Restaurants are short of people to carry plates, but not of guests who want to be greeted. They need a self-driving delivery robot with open shelves, a touchscreen and a small companion figure on top. The figure looks at the guest, nods, points and waves. It lifts nothing.

Staff load the robot from either side, choose a table and send it off. It works indoors among table legs, chairs and wet patches, and is wiped down daily. Food surfaces must come off without tools for washing. It charges at a dock or by cord. An emergency stop with two independent channels must cut the drive even if one fails.

The buyer is a specialist maker of small robots that sells through dealers. Dealers change batteries and repair electronics on site with hand tools. The maker has two assemblers and does no welding. It expects to sell 200 robots a year.

| Need | Target or limit |
|---|---|
| Overall size | at most 560 wide, 580 deep, 1,500 mm high |
| Turning on the spot | within a 700 mm aisle |
| Mass, empty | at most 55 kg |
| Load | 10 kg on each of four levels |
| Three food levels | flat room for a 280 mm plate, 190 mm clear height |
| Speed | at least 1.0 m/s |
| Stop from full speed, dry level floor | within 0.7 m |
| Ramp, fully loaded | climb 1:12 dry; hold there without power |
| Door sill | 10 mm, square |
| Running time | 10 h a charge |
| Figure's head | turn 35° and nod 15°, each way |
| Touchscreen mounting | VESA 75 |
| Parts and labour | at most €6,000 |
| Tooling | at most €120,000 |

---

## What the ramp and the aisle ask for

I allow 48 kg for the robot. With 40 kg of food it weighs 88 × 9.81 = 863 N. On a 1:12 ramp, 863 × 0.083 = 72 N pulls it back.

The aisle settles where the driven wheels go. The farthest point from the centre is a lower corner of the touchscreen, 119 mm to the side and 265 mm ahead. With the drive axle in the middle, the robot sweeps a circle of about 580 mm. With the axle 160 mm further back, that corner would swing at 441 mm and need 880 mm. So two driven wheels stand at mid-length and four casters carry the ends.

## Keeping the driven wheels on the floor

Six rigid wheels would leave the driven pair hanging on a sill. A sprung drive wheel gives a fixed force: springs set for a third of the empty weight press with about 160 N, which is only 18% of the loaded weight.

I use a rocker on each side instead. The drive wheel sits 74 mm behind its pivot and a front caster ahead of it, so the wheels carry about a third of the weight at any load. The ramp then asks for 72 / 285 = 0.25 of friction, before rolling drag and load shift. My estimate with those is 0.4, so the ramp must be dry.

The pivots stand that far forward to keep the loaded frame on its rear casters under braking. A 45 N spring holds each front caster down against motor torque, and rubber buffers end the travel at -4.3° and 6.7°.

Each wheel is a bought 165 mm hub motor with 6 N m rated torque. The ramp needs 72 × 0.0825 / 2 = 3 N m each. At 140 rpm the robot runs at 1.2 m/s. Each motor has a spring-applied brake of 6 N m; together they hold 12 / 0.0825 = 145 N, twice the ramp's pull.

## A low, heavy base

A 6 mm steel bottom plate carries the rockers, the rear casters and the battery. A 2 mm steel plate on 75 mm spacers above it carries the electronics. Ten hours at a mean 60 W is 600 Wh; the iron-phosphate pack holds 25.6 × 25 = 640 Wh.

Four 20 mm steel pillars pass through the electronics plate and take the tower straight to the bottom plate. The steel frame bolts together, since the maker doesn't weld.

The lidar looks out through a 26.5 mm gap between the base lid and the bottom shelf. A hump closes the gap behind and hides the pillars, so rear ultrasonic sensors cover that side.

## Shelves open on both sides

A single rear column would carry the upper three loaded shelves as cantilevers: 3 × 98 N × 0.2 m = 59 N m at its foot. Two uprights, front and rear, support the upper three shelves at both ends and leave both sides open. Each has two 20 × 40 mm aluminium profiles, with room between them for cables.

The shelf pans are bent from 2.5 mm 5052 aluminium. With 98 N spread over 380 mm, the two 15 mm side flanges alone see 4,660 / 187 = 25 MPa. All of it at the middle of one flange makes 4 × 25 = 100 MPa, against a yield of about 190 MPa. Loose ABS shelves lie on the lower three pans and lift out for washing. Their smallest flat area is 324 × 310 mm. The lowest headroom is 210 mm, under the cover that keeps cables out of the top food bay.

## Ten joints from one servo

The neck turns and nods. Each arm has swing, pitch, lift and elbow joints, so it can point and wave. One servo size, 1 N m peak, serves all ten and keeps purchasing and spares simple.

- **Nod:** an estimated 0.55 kg head at no more than 80 mm needs 0.43 N m, against 0.6 rated.
- **Shoulder pitch and lift:** a 0.17 kg arm at its full 110 mm reach needs at most 0.18 N m, against 0.6 and 0.5.
- **Elbow:** even the whole arm's mass at 48 mm needs 0.08 N m, against 0.3.
- **Neck yaw and shoulder swing:** their axes are vertical, so on a level floor they only accelerate the parts and overcome friction; each has 0.5 N m.

A ball bearing carries the neck and plain bushes carry the shoulders, so the servos' own bearings don't take the side loads alone. Leads pass through the hollow outputs of the neck yaw, shoulder swing and shoulder pitch servos. Hard stops keep a guest's hand from winding them up.

## Where the tooling money goes

The €120,000 over five years is €120 a robot. I spend most of it on six injection moulds: two torso halves, the head shell, the face bezel and two screen halves. These are seen closely and need bosses, ribs and matching seams.

The large covers, skins and shelves are thermoformed from ABS, which needs even walls and open shapes but much cheaper tools. Moulding the arm shells would take thirteen more tools, so they are printed in PA12 and painted. Sheet-metal parts are laser-cut, and bent where needed, with clinch nuts where a spanner can't reach. The swing arms and pivot forks are milled.

## Stopping and wiring

Each channel of the stop button makes the motor driver brake, then opens its own relay 1.2 s later. The relays are in series, so either one cuts the drive. The wheel brakes close when the driver loses its supply.

The longer base cables are tied down, mostly to the electronics plate. Three tower cables climb inside the uprights and part at plugs on the deck.

## Building and repairing it

Assembly starts with the bottom plate, pillars and drive units, then the battery box, electronics, end covers and lid. The tower frame follows, then the companion from its spine outward, the skins, screen and side covers. The battery and loose shelves go in last.

A dealer undoes two screws to slide out the battery. For the electronics, he removes the bottom shelf and pan, parts three plugs and undoes four M8 screws. The tower lifts off whole, then the lid.

## Check against the brief

- **Size:** met, 500 × 519 × 1,350 mm within 560 × 580 × 1,500 mm.
- **Turning:** met, about 580 mm of 700 mm.
- **Mass:** met as drawn at the 48 kg estimate, of 55 kg; the wider base and ballast must fit in the difference; to be weighed.
- **Load:** the shelf pans hold 10 kg by calculation; all four levels to be tested.
- **Plate and headroom:** met, 310 mm for 280 mm and 210 mm for 190 mm at the tightest.
- **Speed:** met, 1.2 m/s for 1.0 m/s.
- **Stop:** 1.2² / (2 × 1.5) = 0.48 m; to be tested.
- **Ramp:** torque and brakes suffice; grip to be tested.
- **Sill:** travel is set for 12 mm; to be tested. From a standstill, a caster needs a push of 0.93 times its load, so a run-up speed or larger casters must be worked out.
- **Running time:** 640 / 60 = 10.7 h at the estimated mean power; to be tested. Ageing will use up the spare 40 Wh, so the power must fall or the pack grow.
- **Head:** met, 40° and 20° each way for 35° and 15°.
- **VESA 75, washing, side access and hand-tool service:** met; the three food levels lift out, while the top shelf stays on and is wiped.
- **Two-channel stop:** provided; to be tested with each fault.
- **Charging:** strips for a dock and a socket for a cord are fitted; 25 / 5 = 5 h at 5 A. The dock isn't drawn yet.
- **Wet patches and wiping:** not shown; the base is open round the wheels, so splash guards and wet grip need working out.
- **Table legs and chairs:** lidar, camera, ultrasonic and floor sensors are fitted; detection to be tested.
- **Cost and tooling:** not costed. Formed covers, printed arms and the single servo serve them, but both must be priced before release.

The narrow base has a price. I estimate that the empty robot can tip under less than 80 N sideways or from behind at the top shelf. The rocker lets the frame nod 4.3° onto its buffers under a 39 N push from behind, or if it brakes at 1.5 m/s² down a ramp with a full load. With only the braking force used on the level, that downhill stop would take about 1.05 m and 1.8 s from full speed, and the relays would open before its end. Staff should load from the bottom up.

A leaning guest can push that hard, so safe standing among guests is missed. Before release, the wheels and casters must move outward, the rocker pivots and front casters forward together, so that the driven wheels keep their third of the weight, and ballast go on the bottom plate. The rear casters already swing within 6 mm of the covers, so the base must grow with them. How far, and with how much ballast, has to be worked out within the brief's limits, until the robot passes push tests; that may still cost some grip and running time. The model has none of these changes yet.

So far the driver only has its 1.5 m/s² stop. The dealer must be able to mark each ramp on the robot's map. Down a ramp, the controller must keep to 0.7 m/s and set the motor driver to brake at 1.5 - 72 / 88 = 0.68 m/s², which takes no more force than a stop on the level. The robot would then stop in 0.7² / (2 × 0.68) = 0.36 m and 0.7 / 0.68 = 1.03 s, before the relays open. It must pass a loaded downhill stop before release.

design.py (build123d, millimetres) builds the pieces and their assembly, and ends with product, the parts list, where each made piece names the folder of its shop programs. Its other words: bodies: what moves as one, the first standing still; joins: how the copies of a body hold; joints: a tree, each at 0 in the pose drawn; stops: copies that meet at the end of a range; rolls: how it runs on the floor; springs: their two ends; order: each copy with the way it comes from, and how far; show: about six seconds of the product at work; along: threaded on before the wire is fixed; carries: the load of its use; yearly: how many are made in a year; spec: the ratings, loads, sizes and flows of such a product; drives: what moves each axis; tools: tool points with their payload; harnesses: wires and cables with their ends, holds and runs, cut to length. Part 1 of 4:

FILE: design.py
"""Restaurant delivery robot: a two-wheel base, a four-shelf tower with a touchscreen, and a ten-axis companion on top."""

import functools
import math
from collections import namedtuple

from build123d import *


ADD, CUT, KEEP = Mode.ADD, Mode.SUBTRACT, Mode.INTERSECT
X, Y, Z = Vector(1, 0, 0), Vector(0, 1, 0), Vector(0, 0, 1)
SIDES = (1, -1)  # the robot's left, then its right
ENDS = (-1, 1)  # its front, then its rear
DRAFT = math.tan(math.radians(3))  # formed covers
TAPER = math.tan(math.radians(1))  # mouldings


def corners(x, y, cx=0, cy=0):
    """Four places, symmetric about a centre."""
    return [(cx + s * x, cy + e * y) for s in SIDES for e in ENDS]


def pair(x, *rest):
    """A place on the left and its mirror image on the right."""
    return [(s * x, *rest) for s in SIDES]


# ---------------------------------------------------------------- Sizes

# Base, outside
BASE_HALF, CORNER_X, CORNER_Y = 250, 168, 226
COVER_LOW, COVER_TOP, COVER_BEVEL, COVER_WALL, SEAM = 29, 245, 9, 2.5, 0.6
LINING = COVER_WALL + 0.2  # with the bond line of what is glued inside a cover
SIDE_R = (CORNER_Y**2 + (BASE_HALF - CORNER_X) ** 2) / (2 * (BASE_HALF - CORNER_X))
END_R = (CORNER_X**2 + (BASE_HALF - CORNER_Y) ** 2) / (2 * (BASE_HALF - CORNER_Y))
LID_LOW, LID_TOP, LID_INSET, LID_WALL = 236, 248.5, 12, 2.5
HUMP_W, HUMP_L, HUMP_Y, HUMP_TOP = 304, 186, 92, 282
BAR_X, BAR_Z, BAR_L, BAR_W, BAR_SCREW = 136, 139, 140, 18, 75
SONAR_X, SONAR_Y, SONAR_Z, SONAR_PITCH, SONAR_HOLE, SONAR_SCREW = 85, -120, 182, 24, 19, 25
FLOOR_EYE_X, FLOOR_EYE_Z, FLOOR_EYE = 56, 55, (14, 24)
FLOOR_EYE_DIP, CAMERA_RISE = 20, 10  # degrees: the floor sensors see a drop 150 ahead, the camera the floor from 820 and a table top from 760
NOTCH_LOW, NOTCH_W, NOTCH_TOP_W, CAMERA_Z, CAMERA_SCREW = 209, 54, 80, 223, 27
PORT_Y, PORT_Z, PORT_D, CLIP_Z, CLIP_SINK, BOSS_D, BOSS_L, BOSS_BORE, BOSS_SPIGOT = 182, 117, 11, 53, 6.7, 20, 14, 8, 2
BADGE, BADGE_SEAT, SPOT_FACE = (40, 34, 2.5), 40.4, 0.6
STRIP_ZS, STRIP_L, STRIP_W, STUD_X, DOCK_WINDOW = (190, 216), 120, 14, 40, (136, 52)
REAR_X, SWITCH_Z, REAR_SONAR_Z, SWITCH_HOLE, JACK_HOLE = 104, 218, 188, 20.25, 8.2
HATCH, HATCH_Z, HATCH_POST_X, HATCH_POST_L = (228, 76, 8), 130, 53, 60
DOCK_Z = sum(STRIP_ZS) / 2

# Chassis
PLATE_Z, PLATE_T, PLATE_INSET, TAB_INSET = 88, 6, 22, 4.5
END_TAB, SIDE_TAB, SIDE_TAB_Y = 72, 40, 124
PLATE_TOP, SPACER_L = PLATE_Z + PLATE_T, 75
SUPPORT_Z, SUPPORT_T, SUPPORT_HALF = PLATE_TOP + SPACER_L, 2, 152
SUPPORT_TOP = SUPPORT_Z + SUPPORT_T
TRACK, WHEEL_D, WHEEL_W, AXLE_D, AXLE_FLATS, AXLE_END, COLLAR_D, MOTOR_LEAD_X = 380, 165, 46, 15, 12, 110, 20, 153
AXLE_Z, AXLE_GROOVE = WHEEL_D / 2, 13.4
# Each swing arm is a rocker, with a drive wheel behind its pivot and a caster ahead: the drive wheels carry about a third of the weight at any load.
# The pivots stand so far forward that the loaded frame stays on its rear casters when it brakes.
ARM_X, ARM_W, ARM_LOW, ARM_H, PIVOT_Y, PIVOT_Z = 128, 30, 48, 60, -74, 59
ARM_NOSE, ARM_RISER, ARM_STEP, ARM_TAIL, BAR_TOP, TAIL_TOP, ARM_TOP = -172, (-130, -94), 24, 50, 79, 70, ARM_LOW + ARM_H
ROCK = (-4.3, 6.7)  # degrees to the buffers: a sill of 12 under the caster, and under the drive wheel
FORK_W, FORK_L, FORK_H, FORK_GAP, FORK_FLOOR, FORK_THREAD, FORK_HOLES, PIVOT_BOLT_L = 55, 28, 40, 32.2, 5, 12, corners(22, 9), 45
CAP_SCREW, CAP_W, CAP_L, CAP_T = 15, 25, 44, 10
SPRING_Y, SPRING_D, SPRING_WIRE, SPRING_FITTED, SPRING_FREE = -128, 25, 2, 30, 40  # 45 N: keeps the front caster down against the motor's torque
SPRING_Z, ROD_D, ROD_HEAD, ROD_SPIGOT, ROD_L, ROD_THREAD = ARM_TOP - 4, 12, 20, 4, 20.3, 11
BUFFER_D, BUFFER_T, BUFFER_SEATS = 18, 5, ((SPRING_Y, SPRING_Z, SPRING_D + 0.5), (38, TAIL_TOP - 1, 18.5))
BRIDGE_Z, BRIDGE_SCREWS = SPRING_Z + SPRING_FITTED, pair(34, 0)
CASTER_D, CASTER_W, CASTER_GAP, CASTER_STEM, TRAIL, FRONT_CASTER, REAR_CASTER = 75, 44, 16, 20, 20, -160, 166
CASTERS = pair(ARM_X, FRONT_CASTER) + pair(ARM_X, REAR_CASTER)
PILLAR_X, PILLAR_YS, PILLAR_D, PILLAR_L, PILLAR_THREAD = 104, (50, 166), 20, 191, 20  # the battery slides out between them
PILLARS = [place for y in PILLAR_YS for place in pair(PILLAR_X, y)]
SPACERS, LID_SPACERS = pair(62, -176) + pair(124, 104), pair(140, -168) + pair(140, 196)
BATTERY, BATTERY_Y, BOX_T, PAD_T, BOX_FEET = (180, 280, 68), 35, 1.5, 3, (-79, 85)
BOX_SCREWS = [place for y in BOX_FEET for place in pair(101, y)]
BOX_H, BATTERY_END = BATTERY[2] + 1, BATTERY[1] / 2 + 0.7 * PAD_T
KEEPER_X, KEEPER_Y, KEEPER_HOLES = 102, 230, [(0, 197), (0, 208)]
HATCH_POSTS = pair(HATCH_POST_X, BATTERY_Y + BATTERY[1] / 2 + HATCH_POST_L, HATCH_Z)
BLOCK_XS, BLOCK, BLOCK_SCREW, BLOCK_LEAD = (98, 130), (14, SPACER_L - 0.2, 38), 30, 1.5
BLOCK_DOWELS, DOWEL_D, DOWEL_HOLE, DOWEL_L, DOWEL_OUT = [(0, -25), (0, 25)], 3, 3.1, 8, 0.8
BRACKET_T, BRACKET_W, BRACKET_SCREW, BRACKET_END = 3, 26, 31, 38
DOCK_SCREWS, FLOOR_EYE_SCREWS = pair(18, 222), [(s * FLOOR_EYE_X + k * 11, -216) for s in SIDES for k in SIDES]

# Electronics
BOARD_T, STANDOFF_H = 1.6, 8
POWER_AT, POWER_BOARD, FUSE_PEG = (0, 136), (176, 124), (-49.6, 42.25)
CONTROL_AT, CONTROL_BOARD = (98, -100), (84, 100)
BODY_BOARD, LIGHT_BOARD = (104, 76), (20, 158)
POWER_HOLES, CONTROL_HOLES, BODY_HOLES = corners(82, 52, 0, -4) + [(0, -56), (0, 56)], corners(37, 45), corners(30, 33)
DRIVER_AT, DRIVER, DRIVER_HOLES = (0, 20), (150, 97, 31), corners(81, 36)
COMPUTER_AT, COMPUTER, COMPUTER_HOLES = (-98, -98), (100, 96, 32), corners(36, 54)
LIDAR_Y, LIDAR_Z, LIDAR_D, LIDAR_H, LIDAR_HOLES, LIDAR_FEET = -130, 231, 70, 41, corners(18, 18), corners(20, 44)
MOTOR_WAY_X, BATTERY_WAY, TOWER_WAY_Y, WAY_D = 106, (58, 205), 62, 28

# Tower, outside
FOOT_LOW, FOOT_TOP, WING_LOW, TOWER_TOP = 275, 323, 1024, 1041
COLUMN_W, WING_W, FLARE_R, SKIN_WALL, SKIN_EDGE = 240, 340, 30, 2.5, 5.5
SKIN_BACK, SKIN_FACE, SKIN_R = 190, 230, 480
GROOVE_R, GROOVE_DEPTH, GROOVE_Z = 135, 11, 397
SHELF, TRAY, TRAY_H, TRAY_TOPS = (398, 400, 48), (364, 372, 40), 22, (570, 803)
FOOT_SHELF, FOOT_TRAY, FOOT_RIM = (398, 374, 32), (368, 354, 56), 6
SHELF_WALL, WELL, RIM, NOTCH_Y = 2.5, 4, 14, SKIN_BACK - 1
TOP_NOTCH = (WING_W + 2.4, 20, 3.1)  # round corners
LINER_W, LINER_T, LINER_SCREW_X, LINER_ROWS = 233, 2, 100, ((346, 524), (577, 762), (810, 979))
LINER_PANEL, LINER_MARGIN, SKIN_SCREW_X, SKIN_SCREW_ZS = 172, 14, COLUMN_W / 2 - 0.4, (370, 570, 790, 990)

# Tower frame
DECK_Z, DECK_T, DECK_W, DECK_L = PLATE_TOP + PILLAR_L, 4, 300, 358
POST_X, POST_Y, POST_W, POST_D, POST_L, SLOT_LIP = 70, 202, 40, 20, 745, 1.8
POST_Z, POST_IN, POST_OUT = DECK_Z + DECK_T, POST_Y - POST_D / 2, POST_Y + POST_D / 2
PAN_W, PAN_SIDE, PAN_END, PAN_T, PAN_H, PAN_END_H, TOP_PAN_H, PAN_EDGE = 320, 340, 218, 2.5, 15, 20, 45, 8  # M4 clinch nuts want 6.9 to an edge
PAN_BOLT, LOW_PAN_BOLT = PAN_END_H - PAN_EDGE, TOP_PAN_H - PAN_EDGE
PAN_TOPS = [z - WELL - SHELF_WALL for z in (FOOT_TOP, *TRAY_TOPS, TOWER_TOP)]
PAN_BOLT_ZS = [z - PAN_BOLT for z in PAN_TOPS[1:]] + [PAN_TOPS[3] - LOW_PAN_BOLT]
PAN_NOTCH, PAN_NOTCH_Z = (PAN_END + 3, 19, 5.1), 0.5 - WELL - SHELF_WALL
BEAM_W, BEAM_H, BEAM_SCREW_YS, BEAM_BOLT_ZS, BOTTOM_PAN_Y = 20, PAN_TOPS[0] - PAN_T - POST_Z, (-166, -58, *PILLAR_YS), (6, 19), 120
LINER_SPANS = [(low + 0.4, high - end - 0.4) for low, high, end in zip(PAN_TOPS, PAN_TOPS[1:], (PAN_END_H, PAN_END_H, TOP_PAN_H))]
DUCT_HALF, DUCT_L, DUCT_H, DUCT_T, DUCT_STUDS = 128, 372, 22, 1, corners(140, 140)
RAIL_L, RAIL_T, TIE_PITCH, POST_TIES, COUPLER, COUPLER_AT = 711, 16, 120, 5, (17, 30, 12), (-14, -30)
STOP_Y, STOP_HOLE, FEED_AT, FEED_D, PAN_WAY, PAN_WAY_D = 150, 22.5, (62, 6), 16, 20, 20

# Touchscreen
SCREEN_LEAN, SCREEN_AT, SCREEN, SCREEN_SEAM, SCREEN_DEPTH = 8, (0, -252, 1012), (238, 188, 13), 8, 19
SCREEN_WINDOW, SCREEN_WINDOW_Y, SCREEN_EYES_Y = (206, 131), -5, 77
SCREEN_SCREWS, VESA, SCREEN_PLUG_Y = corners(106, 84), corners(37.5, 37.5, 0, -40), -42  # VESA 75
MOUNT_LEGS, MOUNT_WAY_Z, SCREEN_BOLT_ZS, SCREEN_PLATE_T = corners(36, 20, 0, 964), 963, (935, 975), 4

# Companion
WALL, THIN = 2, 1.8  # moulded and printed shells
SPINE_Y, SEAT, SEAT_Z, SEAT_T = 6, (162, 130, 56), TOWER_TOP - WELL, 6
TORSO_Z = SEAT_Z + SEAT_T
TORSO_ROWS = [(z, -a, a, -b, b, 2.4) for z, a, b in (
    (TORSO_Z, 80, 64), (1050, 89, 72), (1065, 93, 76), (1085, 92, 75), (1104, 89, 72), (1124, 85, 66),
    (1141, 81, 58), (1164, 77, 46), (1176, 75, 40), (1182, 68, 35), (1186, 52, 28), (1188, 20, 12))]
CHEST_LIGHT, CHEST_EYE = (0, -59, 1126), (0, -38, 1164)
BELT_Z, BELT_W, BELT, SCOOP_AT, SCOOP_R = 1108, 0.8, (87.8, 70.5), (52, -79, 1163), 45
SPINE_HALF, SPINE_W, SPINE_T, SPINE_TOP = 50, 76, 2, 1129
SEAT_BOLTS, FRONT_POSTS, BACK_POSTS = corners(16, 34, 0, SPINE_Y), corners(21, 10, 0, 1097), corners(30, 26, 0, 1088)
FRAME_SCREWS, SPEAKER_Z = pair(13, 1123), 1088
SERVO_HALF, SERVO_TAIL, SERVO_L, HORN_T, HORN_R, SERVO_BORE = 10, 24, 26, 3, 6, 6.4
SERVO_HOLES, SERVO_SOCKETS = pair(6.5, -20), pair(4, -15, -20)
STEM_RELIEF_D, STEM_RELIEF, YOKE_PAD = 20.6, 0.5, (15.5, 0.3)  # what sits on a horn turns clear of the seat round it
SWING_AT, SWING_HORN_Z, BALL_AT = Vector(52, -12, 1163), 1131, Vector(107, -4, 1163)
BARREL_R, BALL_R, SPLAY, UPPER_ARM, ELBOW_R, ELBOW_HALF, WRIST = 19, 23.5, 9, 62, 15.5, 16.5, 14
PITCH_HORN, LIFT_HORN, ELBOW_HORN = 27, 15, 17  # horn faces from the ball's and the elbow's centre
PITCH_BUSH, IDLER_Y, IDLER_T = 18, -17.1, 4
CAP_POST, ARM_POSTS, HAND_SCREW = (-10, -6), ((-14, -31), (18, -31)), (0, 20.4, -21)
ARM_ROWS = [(-75, -25, 25, -22, 22, 2.8), (-58, -25, 26, -22, 22, 2.8), (-40, -24, 26, -22, 22, 2.7),
            (-22, -21, 26, -21, 21, 2.6), (-10, -16, 25, -19, 19, 2.5), (-3, -13, 24, -16, 16, 2.4)]
HAND_ROWS = [(z, -a, a, -b, b, 2.7) for z, a, b in ((-WRIST, 25, 22), (-24, 24, 21.5), (-34, 21, 19), (-42, 15.5, 14), (-46.5, 9.5, 8.5), (-48, 4.5, 4))]
NECK_AT, NECK_R, YAW_HORN_Z, BEARING_Z, NOD_HORN, NOD_BUSH = Vector(0, SPINE_Y, 1208), 33, 1164, 1171, 14, -24.5
YAW_RANGE, PITCH_RANGE, OVERTRAVEL = (-40, 40), (-70, 200), 4  # stop lugs meet this far past each end of a range
YAW_LUG_RS, YAW_LUG_ARC, YAW_LUG_H = (19, 22), 30, 4
PITCH_STOP_RS, PITCH_LUG_R, PITCH_LUG_ARC, YOKE_FLANGE_T = (11.3, 17), 14, 40, 2.5
FACE_AT, FACE_LEAN, FACE_SEAM, FACE_WINDOW, FACE_EYE_Y, CHEEK_X = (0, -27, 1281), 14, 10, (148, 84), 55, 88
BEZEL_ROWS = [(-FACE_SEAM, -108, 108, -73, 73, 2.7), (-5, -107, 107, -72, 72, 2.7), (-2, -105, 105, -70, 70, 2.7), (0, -101, 101, -66, 66, 2.7)]
HEAD_ROWS = [(z, -a, a, low, high, 2.7) for z, a, low, high in (
    (-FACE_SEAM, 108, -73, 73), (-30, 107, -71, 71), (-50, 105, -69, 68), (-70, 100, -64, 59),
    (-88, 87, -53, 46), (-102, 63, -38, 31), (-110, 36, -23, 16), (-112, 16, -12, 6))]
CARRIER_Z, CARRIER_SCREWS, HEAD_SCREWS, HEAD_SPACER = -10, corners(45, 54), corners(60, 20), 60
YOKE_SCREWS, YOKE_BACK = pair(10, 12) + pair(10, -22), -77


def leaning(origin, angle):
    """A display's frame: Z out of the glass, Y up along it."""
    return Plane(origin, X, (0, -math.cos(math.radians(angle)), math.sin(math.radians(angle)))).location


SCREEN_FRAME, FACE_FRAME = leaning(SCREEN_AT, SCREEN_LEAN), leaning(FACE_AT, FACE_LEAN)
NECK_IN_HEAD = (FACE_FRAME.inverse() * Pos(NECK_AT)).position

# Sockets of bought units: plug, mouth, the way out and the pin row, in the unit's own frame
PLUGS = {"XT60": (16, 8.6, 8.5), "MR30": (12.1, 5.9, 6.5), "USB-C": (12.4, 7, 7), "JST XH 2": (7.7, 6.1, 5.5),
         "JST XH 4": (12.7, 6.1, 5.5), "JST XH 9": (25.2, 6.1, 5.5), "JST PH 3": (8.2, 4.9, 5), "JST PH 4": (10.2, 4.9, 5),
         "JST PH 5": (12.2, 4.9, 5), "JST EH 3": (9.9, 4.2, 4.6), "PicoBlade 2": (4.3, 3.6, 3), "PicoBlade 4": (6.8, 3.6, 3), "PicoBlade 6": (9.3, 3.6, 3)}
SOCKETS = {
    "Battery": {"out": ("XT60", (-72, BATTERY[1] / 2, 30), Y, X), "gauge": ("JST PH 3", (72, BATTERY[1] / 2, 30), Y, X)},
    "Screen coupler": {e: ("USB-C", (0, e * COUPLER[1] / 2, COUPLER[2] / 2), Y * e, X) for e in ENDS},
    "Dock receiver": {"out": ("JST PH 3", (0, 0, -8), -Z, X)},
    "Motor driver": {"supply": ("XT60", (50, 38, DRIVER[2]), Z, X), "bus": ("JST XH 4", (30, -38, DRIVER[2]), Z, X),
                     **{f"phases {s}": ("MR30", (s * 62, -26, DRIVER[2]), Z, Y) for s in SIDES},
                     **{f"feedback {s}": ("JST XH 9", (s * 62, 0, DRIVER[2]), Z, Y) for s in SIDES}},
    "Computer": {"supply": ("JST XH 2", (-30, 38, COMPUTER[2]), Z, X), "host": ("JST PH 3", (40, 14, COMPUTER[2]), Z, Y),
                 "lidar": ("JST PH 5", (0, -38, COMPUTER[2]), Z, X), "camera": ("JST PH 4", (30, -38, COMPUTER[2]), Z, X),
                 "screen": ("USB-C", (COMPUTER[0] / 2, 38, 22), X, Y)},
    "Lidar": {"out": ("JST PH 5", (-LIDAR_D / 2, 0, 5), -X, Y)},
    "Depth camera": {"out": ("JST PH 4", (-10, 0, -12), -Z, X)},
    "Sonar": {"out": ("JST PH 4", (0, 3, -7), -Z, X)},
    "Floor sensor": {"out": ("JST PH 3", (0, -18, 0), Z, X)},
    "Touch display": {"out": ("USB-C", (0, SCREEN_PLUG_Y, -15), -Z, X)},
    "Face display": {"body": ("PicoBlade 6", (30, -10, -20), -Z, X), "camera": ("PicoBlade 4", (0, 20, -20), -Z, X),
                     **{f"cheek {s}": ("PicoBlade 2", (s * 42, 4, -20), -Z, Y) for s in SIDES}},
}


# ---------------------------------------------------------------- Features used throughout

def block(xs, ys, zs, mode=ADD):
    """A block between two values on each axis."""
    with Locations(tuple(sum(span) / 2 for span in (xs, ys, zs))):
        Box(*(abs(b - a) for a, b in (xs, ys, zs)), mode=mode)


def about(size, centre=0):
    return centre - size / 2, centre + size / 2


def peg(d, start, way, length, taper=0):
    """A round solid from start along way; with taper its radius grows as it goes."""
    plane = Plane(start, z_dir=way)
    return Solid.make_cone(d / 2, d / 2 + taper * length, length, plane) if taper else Solid.make_cylinder(d / 2, length, plane)


def rod(d, start, way, length, mode=ADD):
    add(peg(d, start, way, length), mode=mode)


def holes(d, places, z0, z1):
    add([peg(d, (x, y, z0), Z, z1 - z0) for x, y in places], mode=CUT)


def countersink(frame, depth):
    """For an ISO 10642 M3 screw whose head ends at the frame."""
    add([frame * peg(3.4, (0, 0, 0), -Z, depth), frame * peg(CLIP_SINK - 4, (0, 0, -2), Z, 3, 1)], mode=CUT)


def turned(*outline):
    """Revolves an outline of (radius, z) about Z."""
    with BuildSketch(Plane.XZ) as section:
        Polygon(*outline, align=None)
    revolve(section.sketch, Axis.Z)


def flange(root, out, up, width, length, t):
    """A square bend of inside radius t that starts at root, on the sheet's inner face, and a straight leg after it."""
    with BuildSketch(Plane(root, out, out.cross(up))) as section:
        with Locations((0, t)):
            Circle(2 * t)
            Circle(t, mode=CUT)
            Rectangle(2 * t, 2 * t, align=(Align.MIN, Align.MAX), mode=KEEP)
        with Locations((t, t)):
            Rectangle(t, length, align=Align.MIN)
    extrude(section.sketch, width / 2, both=True)


def rounded_plan(w, l, r, z, inset=0, centre=(0, 0)):
    with BuildSketch(Plane.XY.offset(z)) as plan:
        with Locations(centre):
            RectangleRounded(w - 2 * inset, l - 2 * inset, r - inset)
    return plan.sketch


def slot_plan(length, width, z, angle=0, centre=(0, 0)):
    with BuildSketch(Plane.XY.offset(z)) as plan:
        with Locations(centre):
            SlotOverall(length, width, rotation=angle)
    return plan.sketch


def sector(inner, outer, start, end):
    """Part of a ring between two angles."""
    with BuildSketch() as part:
        Polygon((0, 0), *(Vector(2 * outer, 0).rotate(Axis.Z, start + (end - start) * k / 3) for k in range(4)), align=None)
        Circle(outer, mode=KEEP)
        Circle(inner, mode=CUT)
    return part.sketch


def make_ring(outer, bore, length):
    with BuildPart() as ring:
        turned((bore / 2, 0), (outer / 2, 0), (outer / 2, length), (bore / 2, length))
    return ring.part


def mirrored(piece):
    with BuildPart() as other:
        add(piece.mirror(Plane.YZ))
    return other.part


def sockets(unit):
    for plug, mouth, out, row in SOCKETS[unit].values():
        with Locations(Plane(mouth, row, out)):
            Box(*PLUGS[plug], align=(Align.CENTER, Align.CENTER, Align.MAX), mode=CUT)
        for s in SIDES if plug == "XT60" else ():
            rod(3.5, Vector(mouth) + row * (s * 3.6) - out * 0.5, -out, 9)  # its pins


def section(z, x0, x1, y0, y1, n):
    """A full oval at height z: n = 2 is an ellipse, more is squarer."""
    points = []
    for k in range(24):
        c, s = math.cos(math.radians(15 * k + 90)), math.sin(math.radians(15 * k + 90))
        r = (abs(c) ** n + abs(s) ** n) ** (-1 / n)
        points.append(Vector((x0 + x1 + (x1 - x0) * r * c) / 2, (y0 + y1 + (y1 - y0) * r * s) / 2, z))
    return Wire([Edge.make_spline(points, periodic=True, parameters=list(range(25)))])


def even(rows, count):
    """Rows at even steps, on curves that pass through the given ones and never overshoot them."""
    steps = [math.hypot(b[0] - a[0], max(abs(v - u) for u, v in zip(a[1:5], b[1:5]))) for a, b in zip(rows, rows[1:])]
    rates = [[(v - u) / h for u, v in zip(a, b)] for a, b, h in zip(rows, rows[1:], steps)]
    slopes = [rates[0], *([2 * p * q / (p + q) if p * q > 0 else 0 for p, q in zip(a, b)] for a, b in zip(rates, rates[1:])), rates[-1]]
    out = []
    for i in range(count):
        s, k = i * sum(steps) / (count - 1), 0
        while k < len(steps) - 1 and s > steps[k]:
            s, k = s - steps[k], k + 1
        t, h = s / steps[k], steps[k]
        out.append([(1 + 2 * t) * (1 - t) ** 2 * a + t * (1 - t) ** 2 * h * p + t * t * (3 - 2 * t) * b + t * t * (t - 1) * h * q
                    for a, b, p, q in zip(rows[k], rows[k + 1], slopes[k], slopes[k + 1])])
    return out


def sculpt(rows, wall=0):
    """A smooth solid through rows (z, x0, x1, y0, y1, n). With wall: the room inside it, open at the first row."""
    rows = even(rows, 2 * len(rows))
    if wall:
        inner, signs = [], (-1, 1, -1, 1)
        for k, row in enumerate(rows):
            a, b = rows[max(k - 1, 0)], rows[min(k + 1, len(rows) - 1)]
            growth = [sign * (b[i] - a[i]) / (b[0] - a[0]) for i, sign in enumerate(signs, 1)]
            shift = wall * math.sin(math.atan(sum(growth) / 4)) if k else math.copysign(0.5, a[0] - b[0])
            inner.append([row[0] + shift, *(v + sign * (g * shift - wall * math.hypot(1, g)) for v, sign, g in zip(row[1:5], signs, growth)), row[5]])
        rows = inner
    return Solid.make_loft([section(*row) for row in rows])


# A moulded shell: its outer body, the room in it, bosses that stand in the room, what the core cuts, what the cavity cuts, and side cores.
Moulding = namedtuple("Moulding", "outer room bosses pins windows slides", defaults=[()])


def moulded(shell):
    with BuildPart() as hollow:
        add(shell.room)
        for boss in shell.bosses:
            add(boss, mode=CUT)
    with BuildPart() as piece:
        add(shell.outer)
        for cut in (hollow.part, *shell.pins, *shell.windows, *shell.slides):
            add(cut, mode=CUT)
    return piece.part


def drafted(first, second):
    """The solid between two like outlines."""
    return Solid.make_loft([first.wire(), second.wire()], ruled=True)


# ---------------------------------------------------------------- Base covers

def on_side(s, y, z, inset=0):
    """A frame on a side cover: Z outward, Y up."""
    out = Vector(s * math.sqrt(SIDE_R**2 - y**2), y, 0) / SIDE_R
    return Plane(Vector(s * (BASE_HALF - SIDE_R), 0, z) + out * (SIDE_R - inset), Z.cross(out), out).location


def on_end(e, x, z, inset=0):
    """A frame on the fascia or the rear panel: Z outward, Y up."""
    out = Vector(x, e * math.sqrt(END_R**2 - x**2), 0) / END_R
    return Plane(Vector(0, e * (BASE_HALF - END_R), z) + out * (END_R - inset), Z.cross(out), out).location


@functools.cache
def cover_form(radius, inset, heading):
    """A base cover's surface: an upright cylinder with a bevelled top, its crown toward the heading."""
    r, knee = radius - inset, COVER_TOP - COVER_BEVEL - inset * math.tan(math.radians(20))
    with BuildPart() as form:
        with BuildSketch(Plane.XZ.rotated((0, 0, -45))) as profile:
            Polygon((0, COVER_LOW - 10), (r, COVER_LOW - 10), (r, knee), (r - 20 * math.tan(math.radians(40)), knee + 20), (0, knee + 20), align=None)
            fillet(profile.vertices().sort_by(Axis.X)[2:], 7 - inset)
        revolve(axis=Axis.Z, revolution_arc=90)
    return Rot(0, 0, heading) * Pos(BASE_HALF - radius, 0, 0) * form.part


@functools.cache
def make_left_cover():
    with BuildPart() as cover:
        add(cover_form(SIDE_R, 0, 0))
        add(cover_form(SIDE_R, COVER_WALL, 0), mode=CUT)
        block((CORNER_X, 300), about(600), (COVER_LOW, COVER_TOP), KEEP)
        for e in ENDS:
            add(on_side(1, e * PORT_Y, PORT_Z) * peg(PORT_D, (0, 0, 1), -Z, 6), mode=CUT)
            countersink(on_side(1, e * PORT_Y, CLIP_Z), 6)
        extrude(on_side(1, SONAR_Y, SONAR_Z) * slot_plan(SONAR_PITCH + SONAR_HOLE, SONAR_HOLE, 0), 8, both=True, mode=CUT)
    return cover.part


def make_right_cover():
    return mirrored(make_left_cover())


def notch_outline(inset=0):
    """The camera notch, seen from the front."""
    with BuildSketch() as notch:
        Polygon(*pair(NOTCH_W / 2 - inset, NOTCH_LOW + inset)[::-1], *pair(NOTCH_TOP_W / 2 - inset, COVER_TOP + 5), align=None)
        fillet(notch.vertices().group_by(Axis.Y)[0], 7 - inset)
    return notch.sketch


def fascia_windows():
    with BuildSketch() as windows:
        with Locations(pair(on_end(-1, BAR_X, 0, COVER_WALL / 2).position.X, BAR_Z)):
            SlotOverall(BAR_L + 0.6, BAR_W + 0.6, rotation=90)
        with Locations(pair(FLOOR_EYE_X, FLOOR_EYE_Z)):
            RectangleRounded(*FLOOR_EYE, 5)
        add(notch_outline())
    return windows.sketch


def rear_windows():
    """Charging block and battery hatch"""
    with BuildSketch() as windows:
        with Locations((0, DOCK_Z)):
            RectangleRounded(*DOCK_WINDOW, 8)
        with Locations((0, HATCH_Z)):
            RectangleRounded(*HATCH)
    return windows.sketch


def block_frames(e):
    return [on_end(e, s * BLOCK_XS[e > 0], PLATE_TOP + BLOCK[1] / 2, LINING) for s in SIDES]


def end_panel(e, windows):
    with BuildPart() as panel:
        add(cover_form(END_R, 0, 90 * e))
        add(cover_form(END_R, COVER_WALL, 90 * e), mode=CUT)
        block(about(2 * (CORNER_X - SEAM)), (e * 200, e * 300), (COVER_LOW, COVER_TOP), KEEP)
        extrude(Plane.XZ * windows, 300, both=True, mode=CUT)
        add([frame * peg(DOWEL_HOLE, (x, y, 0), Z, DOWEL_OUT + 0.1) for frame in block_frames(e) for x, y in BLOCK_DOWELS], mode=CUT)  # they locate the blocks
    return panel.part


SONAR_FRAMES = [on_end(-1, s * SONAR_X, SONAR_Z, LINING) for s in SIDES] + [on_side(s, SONAR_Y, SONAR_Z, LINING) for s in SIDES]
SONAR_FRAMES += [on_end(1, s * REAR_X, REAR_SONAR_Z, LINING) for s in SIDES]
BAR_FRAMES = [on_end(-1, s * BAR_X, BAR_Z, LINING) for s in SIDES]
CAMERA_FRAME = on_end(-1, 0, CAMERA_Z - 3, 16) * Rot(-CAMERA_RISE, 0, 0)
SWITCH_FRAME, JACK_FRAME = on_end(1, -REAR_X, SWITCH_Z), on_end(1, REAR_X, SWITCH_Z)


def sleeves(frames):
    return [frame * Pos(x, 0, LINING) for frame in frames for x, in pair(SONAR_PITCH / 2)]


def make_fascia():
    with BuildPart() as fascia:
        add(end_panel(-1, fascia_windows()))
        with Locations(sleeves(SONAR_FRAMES[:2])):
            Cylinder(SONAR_HOLE / 2, 12, mode=CUT)
        rod(BADGE_SEAT, (0, SPOT_FACE - BASE_HALF, SONAR_Z), -Y, 2, CUT)
    return fascia.part


def make_rear_panel():
    with BuildPart() as panel:
        add(end_panel(1, rear_windows()))
        for d, frames in ((SONAR_HOLE, sleeves(SONAR_FRAMES[4:])), (SWITCH_HOLE, [SWITCH_FRAME]), (JACK_HOLE, [JACK_FRAME])):
            with Locations(frames):
                Cylinder(d / 2, 12, mode=CUT)
    return panel.part


def make_battery_hatch():
    """Two screws from outside hold it; its posts then press the battery against its pad"""
    with BuildPart() as hatch:
        extrude(Plane.XZ * rounded_plan(*HATCH, -BASE_HALF - 1, 0.5, (0, HATCH_Z)), 20)
        add(cover_form(END_R, COVER_WALL, 90), mode=CUT)
        block(about(2 * KEEPER_X), (HATCH_POSTS[0][1] + 1, BASE_HALF), about(3, HATCH_Z))
        for at in pair(KEEPER_X, KEEPER_Y, HATCH_Z) + HATCH_POSTS:
            rod(14, at, Y, 16)
        add(cover_form(END_R, 0, 90), mode=KEEP)
        for s, post in zip(SIDES, HATCH_POSTS):
            rod(4.5, (s * KEEPER_X, KEEPER_Y, HATCH_Z), Y, 6, CUT)
            rod(9, (s * KEEPER_X, KEEPER_Y + 6, HATCH_Z), Y, 10, CUT)
            rod(5, post, Y, 8, CUT)
    return hatch.part


def base_plan(z, inset, corner):
    """The base's outline, so far inside the covers."""
    with BuildSketch(Plane.XY.offset(z)) as plan:
        Rectangle(600, 600)
        for s in SIDES:
            with Locations(Pos(s * (BASE_HALF - SIDE_R), 0) * Rot(0, 0, 90)):
                Circle(SIDE_R - inset, mode=KEEP)
            with Locations((0, s * (BASE_HALF - END_R))):
                Circle(END_R - inset, mode=KEEP)
        fillet(plan.vertices(), corner)
    return plan.sketch


def lid_form(inset, past=0):
    """The lid's surface: a skirted top with the hump that hides the pillars."""
    with BuildPart() as top:
        loft([base_plan(z, LID_INSET + inset + (z - LID_LOW) * DRAFT, 12 - inset) for z in (LID_LOW - past, LID_TOP - inset)], ruled=True)
        fillet(top.edges().group_by(Axis.Z)[-1], 5.5 - inset)
    with BuildPart() as form:
        loft([rounded_plan(HUMP_W, HUMP_L, 20, z, inset + (z - LID_TOP) * DRAFT, (0, HUMP_Y)) for z in (LID_TOP - 5, HUMP_TOP - inset)], ruled=True)
        fillet(form.edges().group_by(Axis.Z)[-1], 5.5 - inset)
        add(top.part)
        fillet(form.faces().filter_by(Plane.XY).sort_by(Axis.Z)[1].inner_wires()[0].edges(), 2.5 + inset)
    return form.part


def lid_windows():
    with BuildSketch() as windows:
        for d, places in ((LIDAR_D + 4, [(0, LIDAR_Y)]), (PILLAR_D + 2, PILLARS), (WAY_D + 12, [(0, TOWER_WAY_Y)])):
            with Locations(places):
                Circle(d / 2)
    return windows.sketch


def make_lid():
    with BuildPart() as lid:
        add(lid_form(0))
        add(lid_form(LID_WALL, 5), mode=CUT)
        extrude(lid_windows(), 300, mode=CUT)
        holes(4.5, LID_SPACERS, LID_LOW, LID_TOP + 1)
    return lid.part


def make_lid_seal():
    """Sponge tape round the lid's skirt; the covers' top edges squeeze it by a third"""
    with BuildPart() as seal:
        for out, mode in ((2.5, ADD), (0, CUT)):
            loft([base_plan(z, LID_INSET - out + (z - LID_LOW) * DRAFT, 12 + out) for z in (COVER_TOP - 8, COVER_TOP)], ruled=True, mode=mode)
    return seal.part


def make_cover_boss():
    """Bonded behind a side cover's port, with a spigot in it; it takes the sunken cover screw"""
    spigot, top = PORT_D / 2 - 0.1, BOSS_L + BOSS_SPIGOT
    with BuildPart() as boss:
        turned((1.7, 0), (BOSS_D / 2, 0), (BOSS_D / 2, BOSS_L), (spigot, BOSS_L), (spigot, top - 0.4), (spigot - 0.4, top), (BOSS_BORE / 2, top), (BOSS_BORE / 2, 3), (1.7, 3))
    return boss.part


BOSS_INSET = LINING + 0.1 + BOSS_L
BRACKET_HOLES, BRACKET_Z = pair(6.5, BRACKET_SCREW), PLATE_TOP + BRACKET_T


def cover_angle(inset, way, reach):
    """A steel angle on the bottom plate; Y runs inward from the cover, and the leg goes up or down to its tapped hole"""
    t = BRACKET_T
    with BuildPart() as angle:
        block(about(BRACKET_W), (inset + 2 * t, BRACKET_END), (0, way * t))
        flange((0, inset + 2 * t, way * t), -Y, Z * way, BRACKET_W, reach + 8 - 2 * t, t)
        rod(3, (0, inset, way * reach), Y, t, CUT)
        holes(3.4, BRACKET_HOLES, -t, t)
    return angle.part


def make_cover_bracket():
    return cover_angle(BOSS_INSET, 1, PORT_Z - BRACKET_Z)


def make_cover_clip():
    return cover_angle(LINING + 0.3, -1, BRACKET_Z - CLIP_Z)


def block_outline():
    """A panel block seen from its side."""
    half, length = BLOCK[1] / 2, BLOCK[2]
    side = [(half - BLOCK_LEAD, -length), (half, BLOCK_LEAD - length), (half, 0)]
    return side + [(-y, z) for y, z in side[::-1]]


def make_panel_block():
    """Bonded inside the fascia and the rear panel, on two dowels; it slides in between both plates"""
    with BuildPart() as piece:
        with BuildSketch(Plane.YZ):
            Polygon(*block_outline(), align=None)
        extrude(amount=BLOCK[0] / 2, both=True)
        rod(5, (0, -BLOCK[1] / 2, -BLOCK_SCREW), Y, BLOCK[1], CUT)
        holes(DOWEL_HOLE, BLOCK_DOWELS, DOWEL_OUT - DOWEL_L, 0)
    return piece.part


def make_camera_pod():
    with BuildPart() as rim:
        extrude(Plane.XZ.offset(BASE_HALF - 10.5) * notch_outline(0.3), 12)
        add(cover_form(END_R, 0, -90), mode=KEEP)
        block(about(100), about(600), (0, COVER_TOP), KEEP)
    with BuildPart() as pod:
        block(about(88), (-BASE_HALF, 20 - BASE_HALF), (NOTCH_LOW - 7, LID_LOW - 2))
        add(cover_form(END_R, LINING, -90), mode=KEEP)
        add(rim.part)
        extrude(Plane.XZ.offset(BASE_HALF - 8.5) * notch_outline(3), 12, mode=CUT)
        for s in SIDES:
            block((s * 32, s * 45), (11 - BASE_HALF, -200), (0, 300), CUT)
        with Locations(CAMERA_FRAME):
            Box(40.4, 14.4, 30, mode=CUT)
            Box(70, 18, 20, align=(Align.CENTER, Align.CENTER, Align.MAX), mode=CUT)
            with Locations(pair(CAMERA_SCREW, 0)):
                Cylinder(0.85, 11.4, mode=CUT)
    return pod.part


def make_sonar_holder():
    """Its two sleeves show in the cover; its flange is bonded behind it."""
    with BuildPart() as holder:
        extrude(rounded_plan(58, 25, 5, -3), 4)
        rod(2 * (SIDE_R - COVER_WALL), (0, -20, COVER_WALL - SIDE_R), Y, 40, KEEP)
        for s in SIDES:
            rod(SONAR_HOLE - 0.5, (s * SONAR_PITCH / 2, 0, -2), Z, 2 + LINING)
            rod(5.5, (s * SONAR_SCREW, 0, -10), Z, 8)
        holes(16.2, pair(SONAR_PITCH / 2, 0), -4, 4)
        holes(1.7, pair(SONAR_SCREW, 0), -10, -3)
    return holder.part


def make_light_housing():
    """Holds a light bar in front and its board behind"""
    with BuildPart() as housing:
        extrude(rounded_plan(BAR_W + 7, 2 * BAR_SCREW + 9, 5, -9), 10)
        rod(2 * (END_R - COVER_WALL), (0, -100, COVER_WALL - END_R), Y, 200, KEEP)
        extrude(slot_plan(BAR_L + 0.3, BAR_W + 0.3, -2, 90), 3, mode=CUT)
        extrude(slot_plan(BAR_L - 4, BAR_W - 3, -9, 90), 9, mode=CUT)
        holes(1.7, [(0, e * BAR_SCREW) for e in ENDS], -9, -2)
    return housing.part


def make_light_bar():
    with BuildPart() as bar:
        extrude(slot_plan(BAR_L, BAR_W, 0, 90), 5)
    return bar.part


def make_badge_ring():
    return make_ring(*BADGE)


def make_electrode_block():
    """Carries the charging strips and the dock receiver through the rear panel"""
    with BuildPart() as piece:
        extrude(Plane.XZ * rounded_plan(DOCK_WINDOW[0] - 2, DOCK_WINDOW[1] - 2, 7, -BASE_HALF, centre=(0, DOCK_Z)), 4)
        block(about(60), (204, BASE_HALF - 6), (SUPPORT_TOP, SUPPORT_TOP + 4))
        with BuildSketch(*[Plane.YZ.offset(s * 28) for s in SIDES]):
            Polygon((205, SUPPORT_TOP + 2), (BASE_HALF - 6, SUPPORT_TOP + 2), (BASE_HALF - 3, STRIP_ZS[0] - 8), (BASE_HALF - 3, STRIP_ZS[1] + 8), align=None)
        extrude(amount=1.5, both=True)
        holes(4.5, DOCK_SCREWS, SUPPORT_TOP, SUPPORT_TOP + 4)
        rod(7.3, (0, BASE_HALF, DOCK_Z), -Y, 5, CUT)
        for z in STRIP_ZS:
            extrude(Plane.XZ * slot_plan(STRIP_L + 0.6, STRIP_W + 0.6, -BASE_HALF, centre=(0, z)), 1, mode=CUT)
            for s in SIDES:
                rod(4.5, (s * STUD_X, BASE_HALF, z), -Y, 5, CUT)
    return piece.part


def make_charging_strip():
    with BuildPart() as strip:
        extrude(slot_plan(STRIP_L, STRIP_W, 0), 2)
        holes(4, pair(STUD_X, 0), 0, 2)
    return strip.part


# ---------------------------------------------------------------- Chassis

def plan_of(places):
    return [(place.position.X, place.position.Y) for place in places]


BRACKET_FRAMES = [on_side(s, e * PORT_Y, 0) * Rot(-90, 0, 0) for s in SIDES for e in ENDS]
BRACKET_SCREWS = plan_of(frame * Pos(x, y) for frame in BRACKET_FRAMES for x, y in BRACKET_HOLES)
BLOCK_FRAMES = block_frames(-1) + block_frames(1)
BLOCK_SCREWS = plan_of(frame * Pos(0, 0, -BLOCK_SCREW) for frame in BLOCK_FRAMES)


def shifted(places, centre):
    return [(x + centre[0], y + centre[1]) for x, y in places]


BRIDGE_FEET = [place for centre in pair(ARM_X, SPRING_Y) for place in shifted(BRIDGE_SCREWS, centre)]
KEEPER_SCREWS = [place for centre in pair(KEEPER_X, 0) for place in shifted(KEEPER_HOLES, centre)]
FORK_SCREWS = [place for centre in pair(ARM_X, PIVOT_Y) for place in shifted(FORK_HOLES, centre)]
BOARD_SCREWS = shifted(POWER_HOLES, POWER_AT) + shifted(CONTROL_HOLES, CONTROL_AT)
UNIT_SCREWS = shifted(DRIVER_HOLES, DRIVER_AT) + shifted(COMPUTER_HOLES, COMPUTER_AT) + shifted(LIDAR_FEET, (0, LIDAR_Y))
SUPPORT_WAYS = pair(MOTOR_WAY_X, 0) + pair(*BATTERY_WAY)  # two motor cables, the gauge lead and the battery lead


def plate_outline(side_tabs=()):
    """Tabs reach nearly to the covers, and take a knock off them."""
    with BuildSketch() as outline:
        Rectangle(END_TAB, 600)
        for y in side_tabs:
            with Locations((0, y)):
                Rectangle(600, SIDE_TAB)
        add(base_plan(0, TAB_INSET, 15), mode=KEEP)
        fillet(outline.vertices(), 4)
        add(base_plan(0, PLATE_INSET, 15))
    return outline.sketch


def make_bottom_plate():
    """The tyres have 10 of room ahead and behind; the axle caps and the swing arms' noses stand up through it."""
    with BuildPart() as plate:
        extrude(plate_outline([e * SIDE_TAB_Y for e in ENDS]), PLATE_T)
        for s in SIDES:
            extrude(rounded_plan(100, WHEEL_D + 20, 10, 0, centre=(s * (TRACK / 2 - WHEEL_W / 2 + 46), 0)), PLATE_T, mode=CUT)
            extrude(rounded_plan(90, CAP_L + 16, 12, 0, centre=(s * (AXLE_END + 41), 0)), PLATE_T, mode=CUT)
            extrude(rounded_plan(ARM_W + 6, ARM_RISER[1] - ARM_NOSE + 14, 5, 0, centre=(s * ARM_X, (ARM_RISER[1] + ARM_NOSE) / 2 - 2)), PLATE_T, mode=CUT)
        holes(10.5, CASTERS[2:], 0, PLATE_T)
        holes(5, BRIDGE_FEET, 0, PLATE_T)
        holes(4, shifted(BOX_SCREWS, (0, BATTERY_Y)) + KEEPER_SCREWS, 0, PLATE_T)
        holes(3, FLOOR_EYE_SCREWS + BRACKET_SCREWS, 0, PLATE_T)
        holes(9, PILLARS, 0, PLATE_T)
        holes(5.5, FORK_SCREWS + SPACERS, 0, PLATE_T)
        holes(5.2, BLOCK_SCREWS, 0, PLATE_T)
    return plate.part


def make_support_plate():
    with BuildPart() as plate:
        extrude(plate_outline(), SUPPORT_T)
        block(about(2 * SUPPORT_HALF), about(600), (0, SUPPORT_T), KEEP)
        holes(PILLAR_D + 1, PILLARS, 0, SUPPORT_T)
        holes(WAY_D, SUPPORT_WAYS, 0, SUPPORT_T)
        holes(5.5, SPACERS, 0, SUPPORT_T)
        holes(5.2, BLOCK_SCREWS, 0, SUPPORT_T)
        holes(4.2, BOARD_SCREWS + UNIT_SCREWS, 0, SUPPORT_T)
        holes(5.4, LID_SPACERS + DOCK_SCREWS, 0, SUPPORT_T)
    return plate.part


def tapped(d, mouth, way, depth):
    """A blind thread, drilled three pitches deeper, with the drill's point."""
    pitch = {3: 0.5, 5: 0.8, 8: 1.25}[d]
    core, deep = round(d - pitch + 0.01, 1) / 2, depth + 3 * pitch
    with BuildPart() as hole:
        turned((0, 0), (d / 2, 0), (d / 2, depth), (core, depth), (core, deep), (0, deep + 0.6 * core))
    add(Plane(mouth, z_dir=way) * hole.part, mode=CUT)


def make_pillar():
    with BuildPart() as pillar:
        rod(PILLAR_D, (0, 0, 0), Z, PILLAR_L)
        chamfer(pillar.edges().filter_by(GeomType.CIRCLE), 1)
        tapped(8, (0, 0, 0), Z, PILLAR_THREAD)
        tapped(8, (0, 0, PILLAR_L), -Z, PILLAR_THREAD)
    return pillar.part


def make_swing_arm():
    """A cranked rocker; its origin is on the floor under the axle. The groove takes the axle by its flat, the nose the caster's stem."""
    front, back = ARM_RISER
    foot = front + PLATE_Z - ARM_LOW  # the riser slopes at 45 degrees, clear of the caster
    with BuildPart() as arm:
        with BuildSketch(Plane.YZ):
            Polygon((foot, ARM_LOW), (ARM_TAIL, ARM_LOW), (ARM_TAIL, TAIL_TOP), (ARM_STEP, TAIL_TOP), (ARM_STEP, BAR_TOP), (back, BAR_TOP),
                    (back, ARM_TOP), (ARM_NOSE, ARM_TOP), (ARM_NOSE, PLATE_Z), (front, PLATE_Z), align=None)
        extrude(amount=ARM_W / 2, both=True)
        rod(12, (-ARM_W / 2, PIVOT_Y, PIVOT_Z), X, ARM_W, CUT)
        chamfer(arm.edges().filter_by(GeomType.CIRCLE), 0.4)
        block(about(ARM_W), about(AXLE_GROOVE), (AXLE_Z - AXLE_FLATS / 2, BAR_TOP), CUT)
        holes(6.6, [(0, e * CAP_SCREW) for e in ENDS], ARM_LOW, BAR_TOP)
        holes(10, [(0, FRONT_CASTER)], PLATE_Z, ARM_TOP)
        for y, z, d in BUFFER_SEATS:
            holes(d, [(0, y)], z, ARM_TOP)
    return arm.part


def make_axle_cap():
    with BuildPart() as cap:
        block(about(CAP_W), about(CAP_L), (0, CAP_T))
        holes(6, [(0, e * CAP_SCREW) for e in ENDS], 0, CAP_T)
    return cap.part


def make_pivot_fork():
    """For an ISO 7379 shoulder bolt 10 x 45: reamed in the inner cheek, M8 in the outer. It hangs under the bottom plate."""
    with BuildPart() as fork:
        block(about(FORK_W), about(FORK_L), (0, FORK_H))
        block(about(FORK_GAP), about(FORK_L), (FORK_FLOOR, FORK_H), CUT)
        rod(10, (0, 0, PLATE_Z - PIVOT_Z), X, FORK_W, CUT)
        rod(8, (0, 0, PLATE_Z - PIVOT_Z), -X, FORK_W, CUT)
        chamfer(fork.edges().filter_by(GeomType.CIRCLE).sort_by(Axis.X)[-1], 0.4)
        for x, y in FORK_HOLES:
            tapped(5, (x, y, 0), Z, FORK_THREAD)
    return fork.part


def make_spring_rod():
    """Hangs from the bridge: its head centres the spring, its tip meets the buffer."""
    with BuildPart() as guide:
        turned((0, 0), (ROD_HEAD / 2, 0), (ROD_HEAD / 2, ROD_SPIGOT - 1), (ROD_HEAD / 2 - 1, ROD_SPIGOT), (ROD_D / 2, ROD_SPIGOT), (ROD_D / 2, ROD_L), (0, ROD_L))
        tapped(5, (0, 0, 0), Z, ROD_THREAD)
    return guide.part


def make_spring():
    """The room that its coils take"""
    return make_ring(SPRING_D, SPRING_D - 2 * SPRING_WIRE, SPRING_FITTED)


def make_buffer():
    with BuildPart() as buffer:
        rod(BUFFER_D, (0, 0, 0), Z, BUFFER_T)
    return buffer.part


def hat(half, width, height, foot, t, across, feet=()):
    """A bent hat section standing on z = 0: so wide inside and so high under its top. feet: (place, width) of each, if they are tabs."""
    with Locations(Plane((0, 0, height + t / 2), across, Z)):
        Box(2 * (half - t), width, t)
    for s in SIDES:
        out = across * s
        flange(out * (half - t) + Z * height, out, -Z, width, height - 3 * t, t)
        for along, tab in feet or [(0, width)]:
            flange(out * (half + t) + Z * 2 * t + Z.cross(across) * along, -Z, out, tab, foot, t)


def make_spring_bridge():
    """Stands over a swing arm's nose and takes its spring."""
    with BuildPart() as bridge:
        hat(ARM_W / 2 + 6, 30, BRIDGE_Z - PLATE_TOP, 14, BRACKET_T, X)
        holes(5.5, [(0, 0), *BRIDGE_SCREWS], 0, BRIDGE_Z)
    return bridge.part

def make_battery_box():
    """A tunnel that is open to the rear; the battery slides in it with 1 of play."""
    with BuildPart() as box:
        hat(BATTERY[0] / 2 + 0.5, BATTERY[1] - 16, BOX_H, 13, BOX_T, X, [(y, 22) for y in BOX_FEET])
        block(about(120), (BOX_T - BATTERY_END, 0), (BOX_H, BOX_H + BOX_T))
        flange((0, BOX_T - BATTERY_END, BOX_H), -Y, -Z, 120, 18, BOX_T)
        holes(4.5, BOX_SCREWS, 0, BOX_T)
    return box.part


def make_battery_keeper():
    """Stands beside the battery's way out, and takes a screw of the hatch."""
    t = BRACKET_T
    with BuildPart() as keeper:
        block(about(20), (KEEPER_HOLES[0][1] - 7, KEEPER_Y - 2 * t), (0, t))
        flange((0, KEEPER_Y - 2 * t, t), Y, Z, 20, HATCH_Z - PLATE_TOP + 8 - 2 * t, t)
        holes(4.5, KEEPER_HOLES, 0, t)
        rod(4, (0, KEEPER_Y, HATCH_Z - PLATE_TOP), -Y, t, CUT)
    return keeper.part


def make_battery_pad():
    with BuildPart() as pad:
        extrude(rounded_plan(100, 14, 3, 0), PAD_T)
    return pad.part


def make_lidar_bracket():
    with BuildPart() as bracket:
        hat(32, 56, LIDAR_Z - SUPPORT_TOP - 2, 14, 2, Y)
        holes(3.4, LIDAR_HOLES + LIDAR_FEET, 0, LIDAR_Z)
    return bracket.part


def bare_board(size, places, d=3.2):
    with BuildPart() as board:
        block(about(size[0]), about(size[1]), (0, BOARD_T))
        holes(d, places, 0, BOARD_T)
    return board.part


def make_power_board():
    with BuildPart() as board:
        add(bare_board(POWER_BOARD, POWER_HOLES))
        holes(2.4, [FUSE_PEG], 0, BOARD_T)
    return board.part


def make_controller_board():
    return bare_board(CONTROL_BOARD, CONTROL_HOLES)


def make_light_board():
    return bare_board(LIGHT_BOARD, [(0, e * BAR_SCREW) for e in ENDS], 2.7)


def make_body_board():
    return bare_board(BODY_BOARD, BODY_HOLES)


# ---------------------------------------------------------------- Tower

def column_outline(y, inset):
    with BuildSketch(Plane.XZ.offset(y)) as outline:
        with Locations((0, (FOOT_LOW + TOWER_TOP) / 2)):
            Rectangle(WING_W - 2 * inset, TOWER_TOP - FOOT_LOW - 2 * inset)
        with Locations(pair(COLUMN_W / 2 + 100, (FOOT_TOP + WING_LOW) / 2)):
            RectangleRounded(200 + 2 * inset, WING_LOW - FOOT_TOP + 2 * inset, FLARE_R + inset, mode=CUT)
        fillet([v for v in outline.vertices() if abs(v.X) > WING_W / 2 - 6], 8 - inset)
    return outline.sketch


@functools.cache
def column_form(inset, past=0):
    """An upright's surface: crowned across, flared at both ends, with a round-ended groove down its middle."""
    with BuildPart() as form:
        loft([column_outline(SKIN_BACK + d, inset + d * DRAFT) for d in (-past, 45)], ruled=True)
        with Locations((0, SKIN_R - SKIN_FACE, 600)):
            Cylinder(SKIN_R - inset, 1200, mode=KEEP)
        with BuildSketch(Plane.XZ.offset(SKIN_FACE - GROOVE_DEPTH + GROOVE_R)):
            with Locations((0, GROOVE_Z + 500)):
                SlotCenterToCenter(1000, 2 * (GROOVE_R + inset), rotation=90)
            split(bisect_by=Plane.YZ)
        revolve(axis=Axis((0, GROOVE_DEPTH - SKIN_FACE - GROOVE_R, 0), Z), mode=CUT)
        front = [e for f in form.faces() if f.normal_at().Y < -0.5 for e in f.edges()]
        fillet([e for e in front if front.count(e) == 1], SKIN_EDGE - inset)
    return form.part


SKIN_SCREWS = [Plane((s * SKIN_SCREW_X, -POST_Y, z), Y, X * s).location for s in SIDES for z in SKIN_SCREW_ZS]


@functools.cache
def make_rear_skin():
    with BuildPart() as skin:
        add(column_form(0))
        add(column_form(SKIN_WALL, 5), mode=CUT)
        for frame in SKIN_SCREWS:
            countersink(frame, 6)
    return skin.part


def make_front_skin():
    """The same forming, drilled for the screen mount and its cable"""
    with BuildPart() as skin:
        add(make_rear_skin())
        for x, z in MOUNT_LEGS:
            rod(11, (x, -POST_Y, z), -Y, 40, CUT)
        rod(24, (0, -POST_Y, MOUNT_WAY_Z), -Y, 40, CUT)
    return skin.part


def rail_outline():
    """A bevelled strip, bonded in a skin on pins through both their holes; the skin screws draw it against a post"""
    side, far = POST_X + POST_W / 2, POST_IN + RAIL_T
    wall = [(COLUMN_W / 2 - SKIN_WALL - (y - SKIN_BACK) * DRAFT, y) for y in (POST_IN, far)]
    return [(side, far), (side, POST_IN + 1.5), (side + 1.5, POST_IN), *wall]


def make_left_rail():
    with BuildPart() as rail:
        with BuildSketch():
            Polygon(*rail_outline(), align=None)
        extrude(amount=RAIL_L)
        for z in sum(LINER_ROWS, ()):
            rod(2.8, (LINER_SCREW_X, POST_IN, z - POST_Z), Y, RAIL_T, CUT)
        for z in SKIN_SCREW_ZS:
            rod(3.4, (COLUMN_W / 2, POST_Y, z - POST_Z), -X, 40, CUT)
    return rail.part


def make_right_rail():
    return mirrored(make_left_rail())


def liner_seam(bay, inset=0):
    """The engraved line round a liner's middle field."""
    low, high = LINER_SPANS[bay]
    return rounded_plan(LINER_PANEL, high - low - 2 * LINER_MARGIN, 3, LINER_T, inset, (0, (high - low) / 2))


def liner(bay):
    low, high = LINER_SPANS[bay]
    with BuildPart() as panel:
        extrude(rounded_plan(LINER_W, high - low, 1, 0, centre=(0, (high - low) / 2)), LINER_T)
        holes(3.9, [place for z in LINER_ROWS[bay] for place in pair(LINER_SCREW_X, z - low)], 0, LINER_T)
        extrude(liner_seam(bay, -0.2) - liner_seam(bay, 0.2), 0.3, -Z, mode=CUT)
    return panel.part


def make_lower_liner():
    return liner(0)


def make_middle_liner():
    return liner(1)


def make_upper_liner():
    return liner(2)


def shelf_form(plan, height, inset, past=0, rim=0):
    """A shelf's surface, its edge at z = 0: a drafted skirt round a shallow well, which may have a raised rim."""
    bank = 8 / (WELL + rim)
    with BuildPart() as form:
        loft([rounded_plan(*plan, z, inset + (z + height) * DRAFT) for z in (-height - past, -inset)], ruled=True)
        fillet(form.edges().group_by(Axis.Z)[-1], 5 - inset)
        if rim:
            plan = FOOT_TRAY
            loft([rounded_plan(*plan, z - inset, 0.8 * inset + z / 4) for z in (-1, rim)], ruled=True)
            fillet(form.edges().group_by(Axis.Z)[-1], 4 - inset)
        mitre = inset * math.tan(math.atan(1 / bank) / 2)
        loft([rounded_plan(*plan, z - inset, RIM - mitre + (rim - z) * bank) for z in (-WELL, rim + 1)], ruled=True, mode=CUT)
    return form.part


def shelf_notches(notch, y):
    with BuildSketch() as notches:
        with Locations([(0, e * y) for e in ENDS]):
            RectangleRounded(*notch)
    return notches.sketch


def pan_notches(plan):
    return shelf_notches(PAN_NOTCH, plan[1] / 2 - SHELF_WALL)


def upright_notches():
    return shelf_notches(TOP_NOTCH, NOTCH_Y + TOP_NOTCH[1] / 2)


def shelf(plan, height, notches, notch_top, rim=0):
    with BuildPart() as piece:
        add(shelf_form(plan, height, 0, rim=rim))
        add(shelf_form(plan, height, SHELF_WALL, 5, rim), mode=CUT)
        extrude(Pos(0, 0, notch_top) * notches, -60, mode=CUT)
    return piece.part


def make_bottom_shelf():
    """Lifts out for washing; the notches in its skirt straddle the deck's tongues."""
    return shelf(FOOT_SHELF, FOOT_TOP - FOOT_LOW, pan_notches(FOOT_SHELF), PAN_NOTCH_Z, FOOT_RIM)


def make_tray():
    """Lifts out for washing; the notches in its skirt straddle the pan's ends."""
    return shelf(TRAY, TRAY_H, pan_notches(TRAY), PAN_NOTCH_Z)


def top_holes():
    """For the stop button (22.3 +0.4, IEC 60947-5-1), and the companion's bolts and cable"""
    holes(STOP_HOLE, [(0, STOP_Y)], -10, 0)
    holes(FEED_D, [FEED_AT], -10, 0)
    holes(4.5, SEAT_BOLTS, -10, 0)


def make_top_shelf():
    """The companion's foot and the stop button clamp it to its pan."""
    with BuildPart() as piece:
        add(shelf(SHELF, TOWER_TOP - WING_LOW, upright_notches(), 1))
        top_holes()
    return piece.part


def pan(end_height, bolt_depths):
    """An aluminium pan between the posts, its top at z = 0, with holes for clinch nuts"""
    t = PAN_T
    with BuildPart() as piece:
        block(about(PAN_W - 4 * t), about(PAN_SIDE), (-t, 0))
        block(about(PAN_END), about(2 * POST_IN - 4 * t), (-t, 0))
        for s in SIDES:
            flange((s * (PAN_W / 2 - 2 * t), 0, -t), X * s, -Z, PAN_SIDE, PAN_H - 2 * t, t)
            flange((0, s * (POST_IN - 2 * t), -t), Y * s, -Z, PAN_END, end_height - 2 * t, t)
        for s in SIDES:
            for depth in bolt_depths:
                rod(5.4, (s * POST_X, -POST_Y, -depth), Y, 2 * POST_Y, CUT)
    return piece.part


def make_bottom_pan():
    """Lies on the deck's flanges and beams; under it are the tower's plugs and its four M8 screws"""
    with BuildPart() as piece:
        extrude(rounded_plan(PAN_W, DECK_L - 2, 10, 0), -PAN_T)
        for place in corners(POST_X, BOTTOM_PAN_Y):
            countersink(Pos(*place), PAN_T)
    return piece.part


def make_shelf_pan():
    return pan(PAN_END_H, [PAN_BOLT])


def make_top_pan():
    with BuildPart() as piece:
        add(pan(TOP_PAN_H, [PAN_BOLT, LOW_PAN_BOLT]))
        top_holes()
        holes(4, DUCT_STUDS, -PAN_T, 0)
        holes(FEED_D + 6, [FEED_AT], -PAN_T, 0)  # the cable touches only the shelf's plastic
        rod(PAN_WAY_D, (0, -POST_Y, -PAN_WAY), Y, 2 * POST_Y, CUT)
    return piece.part
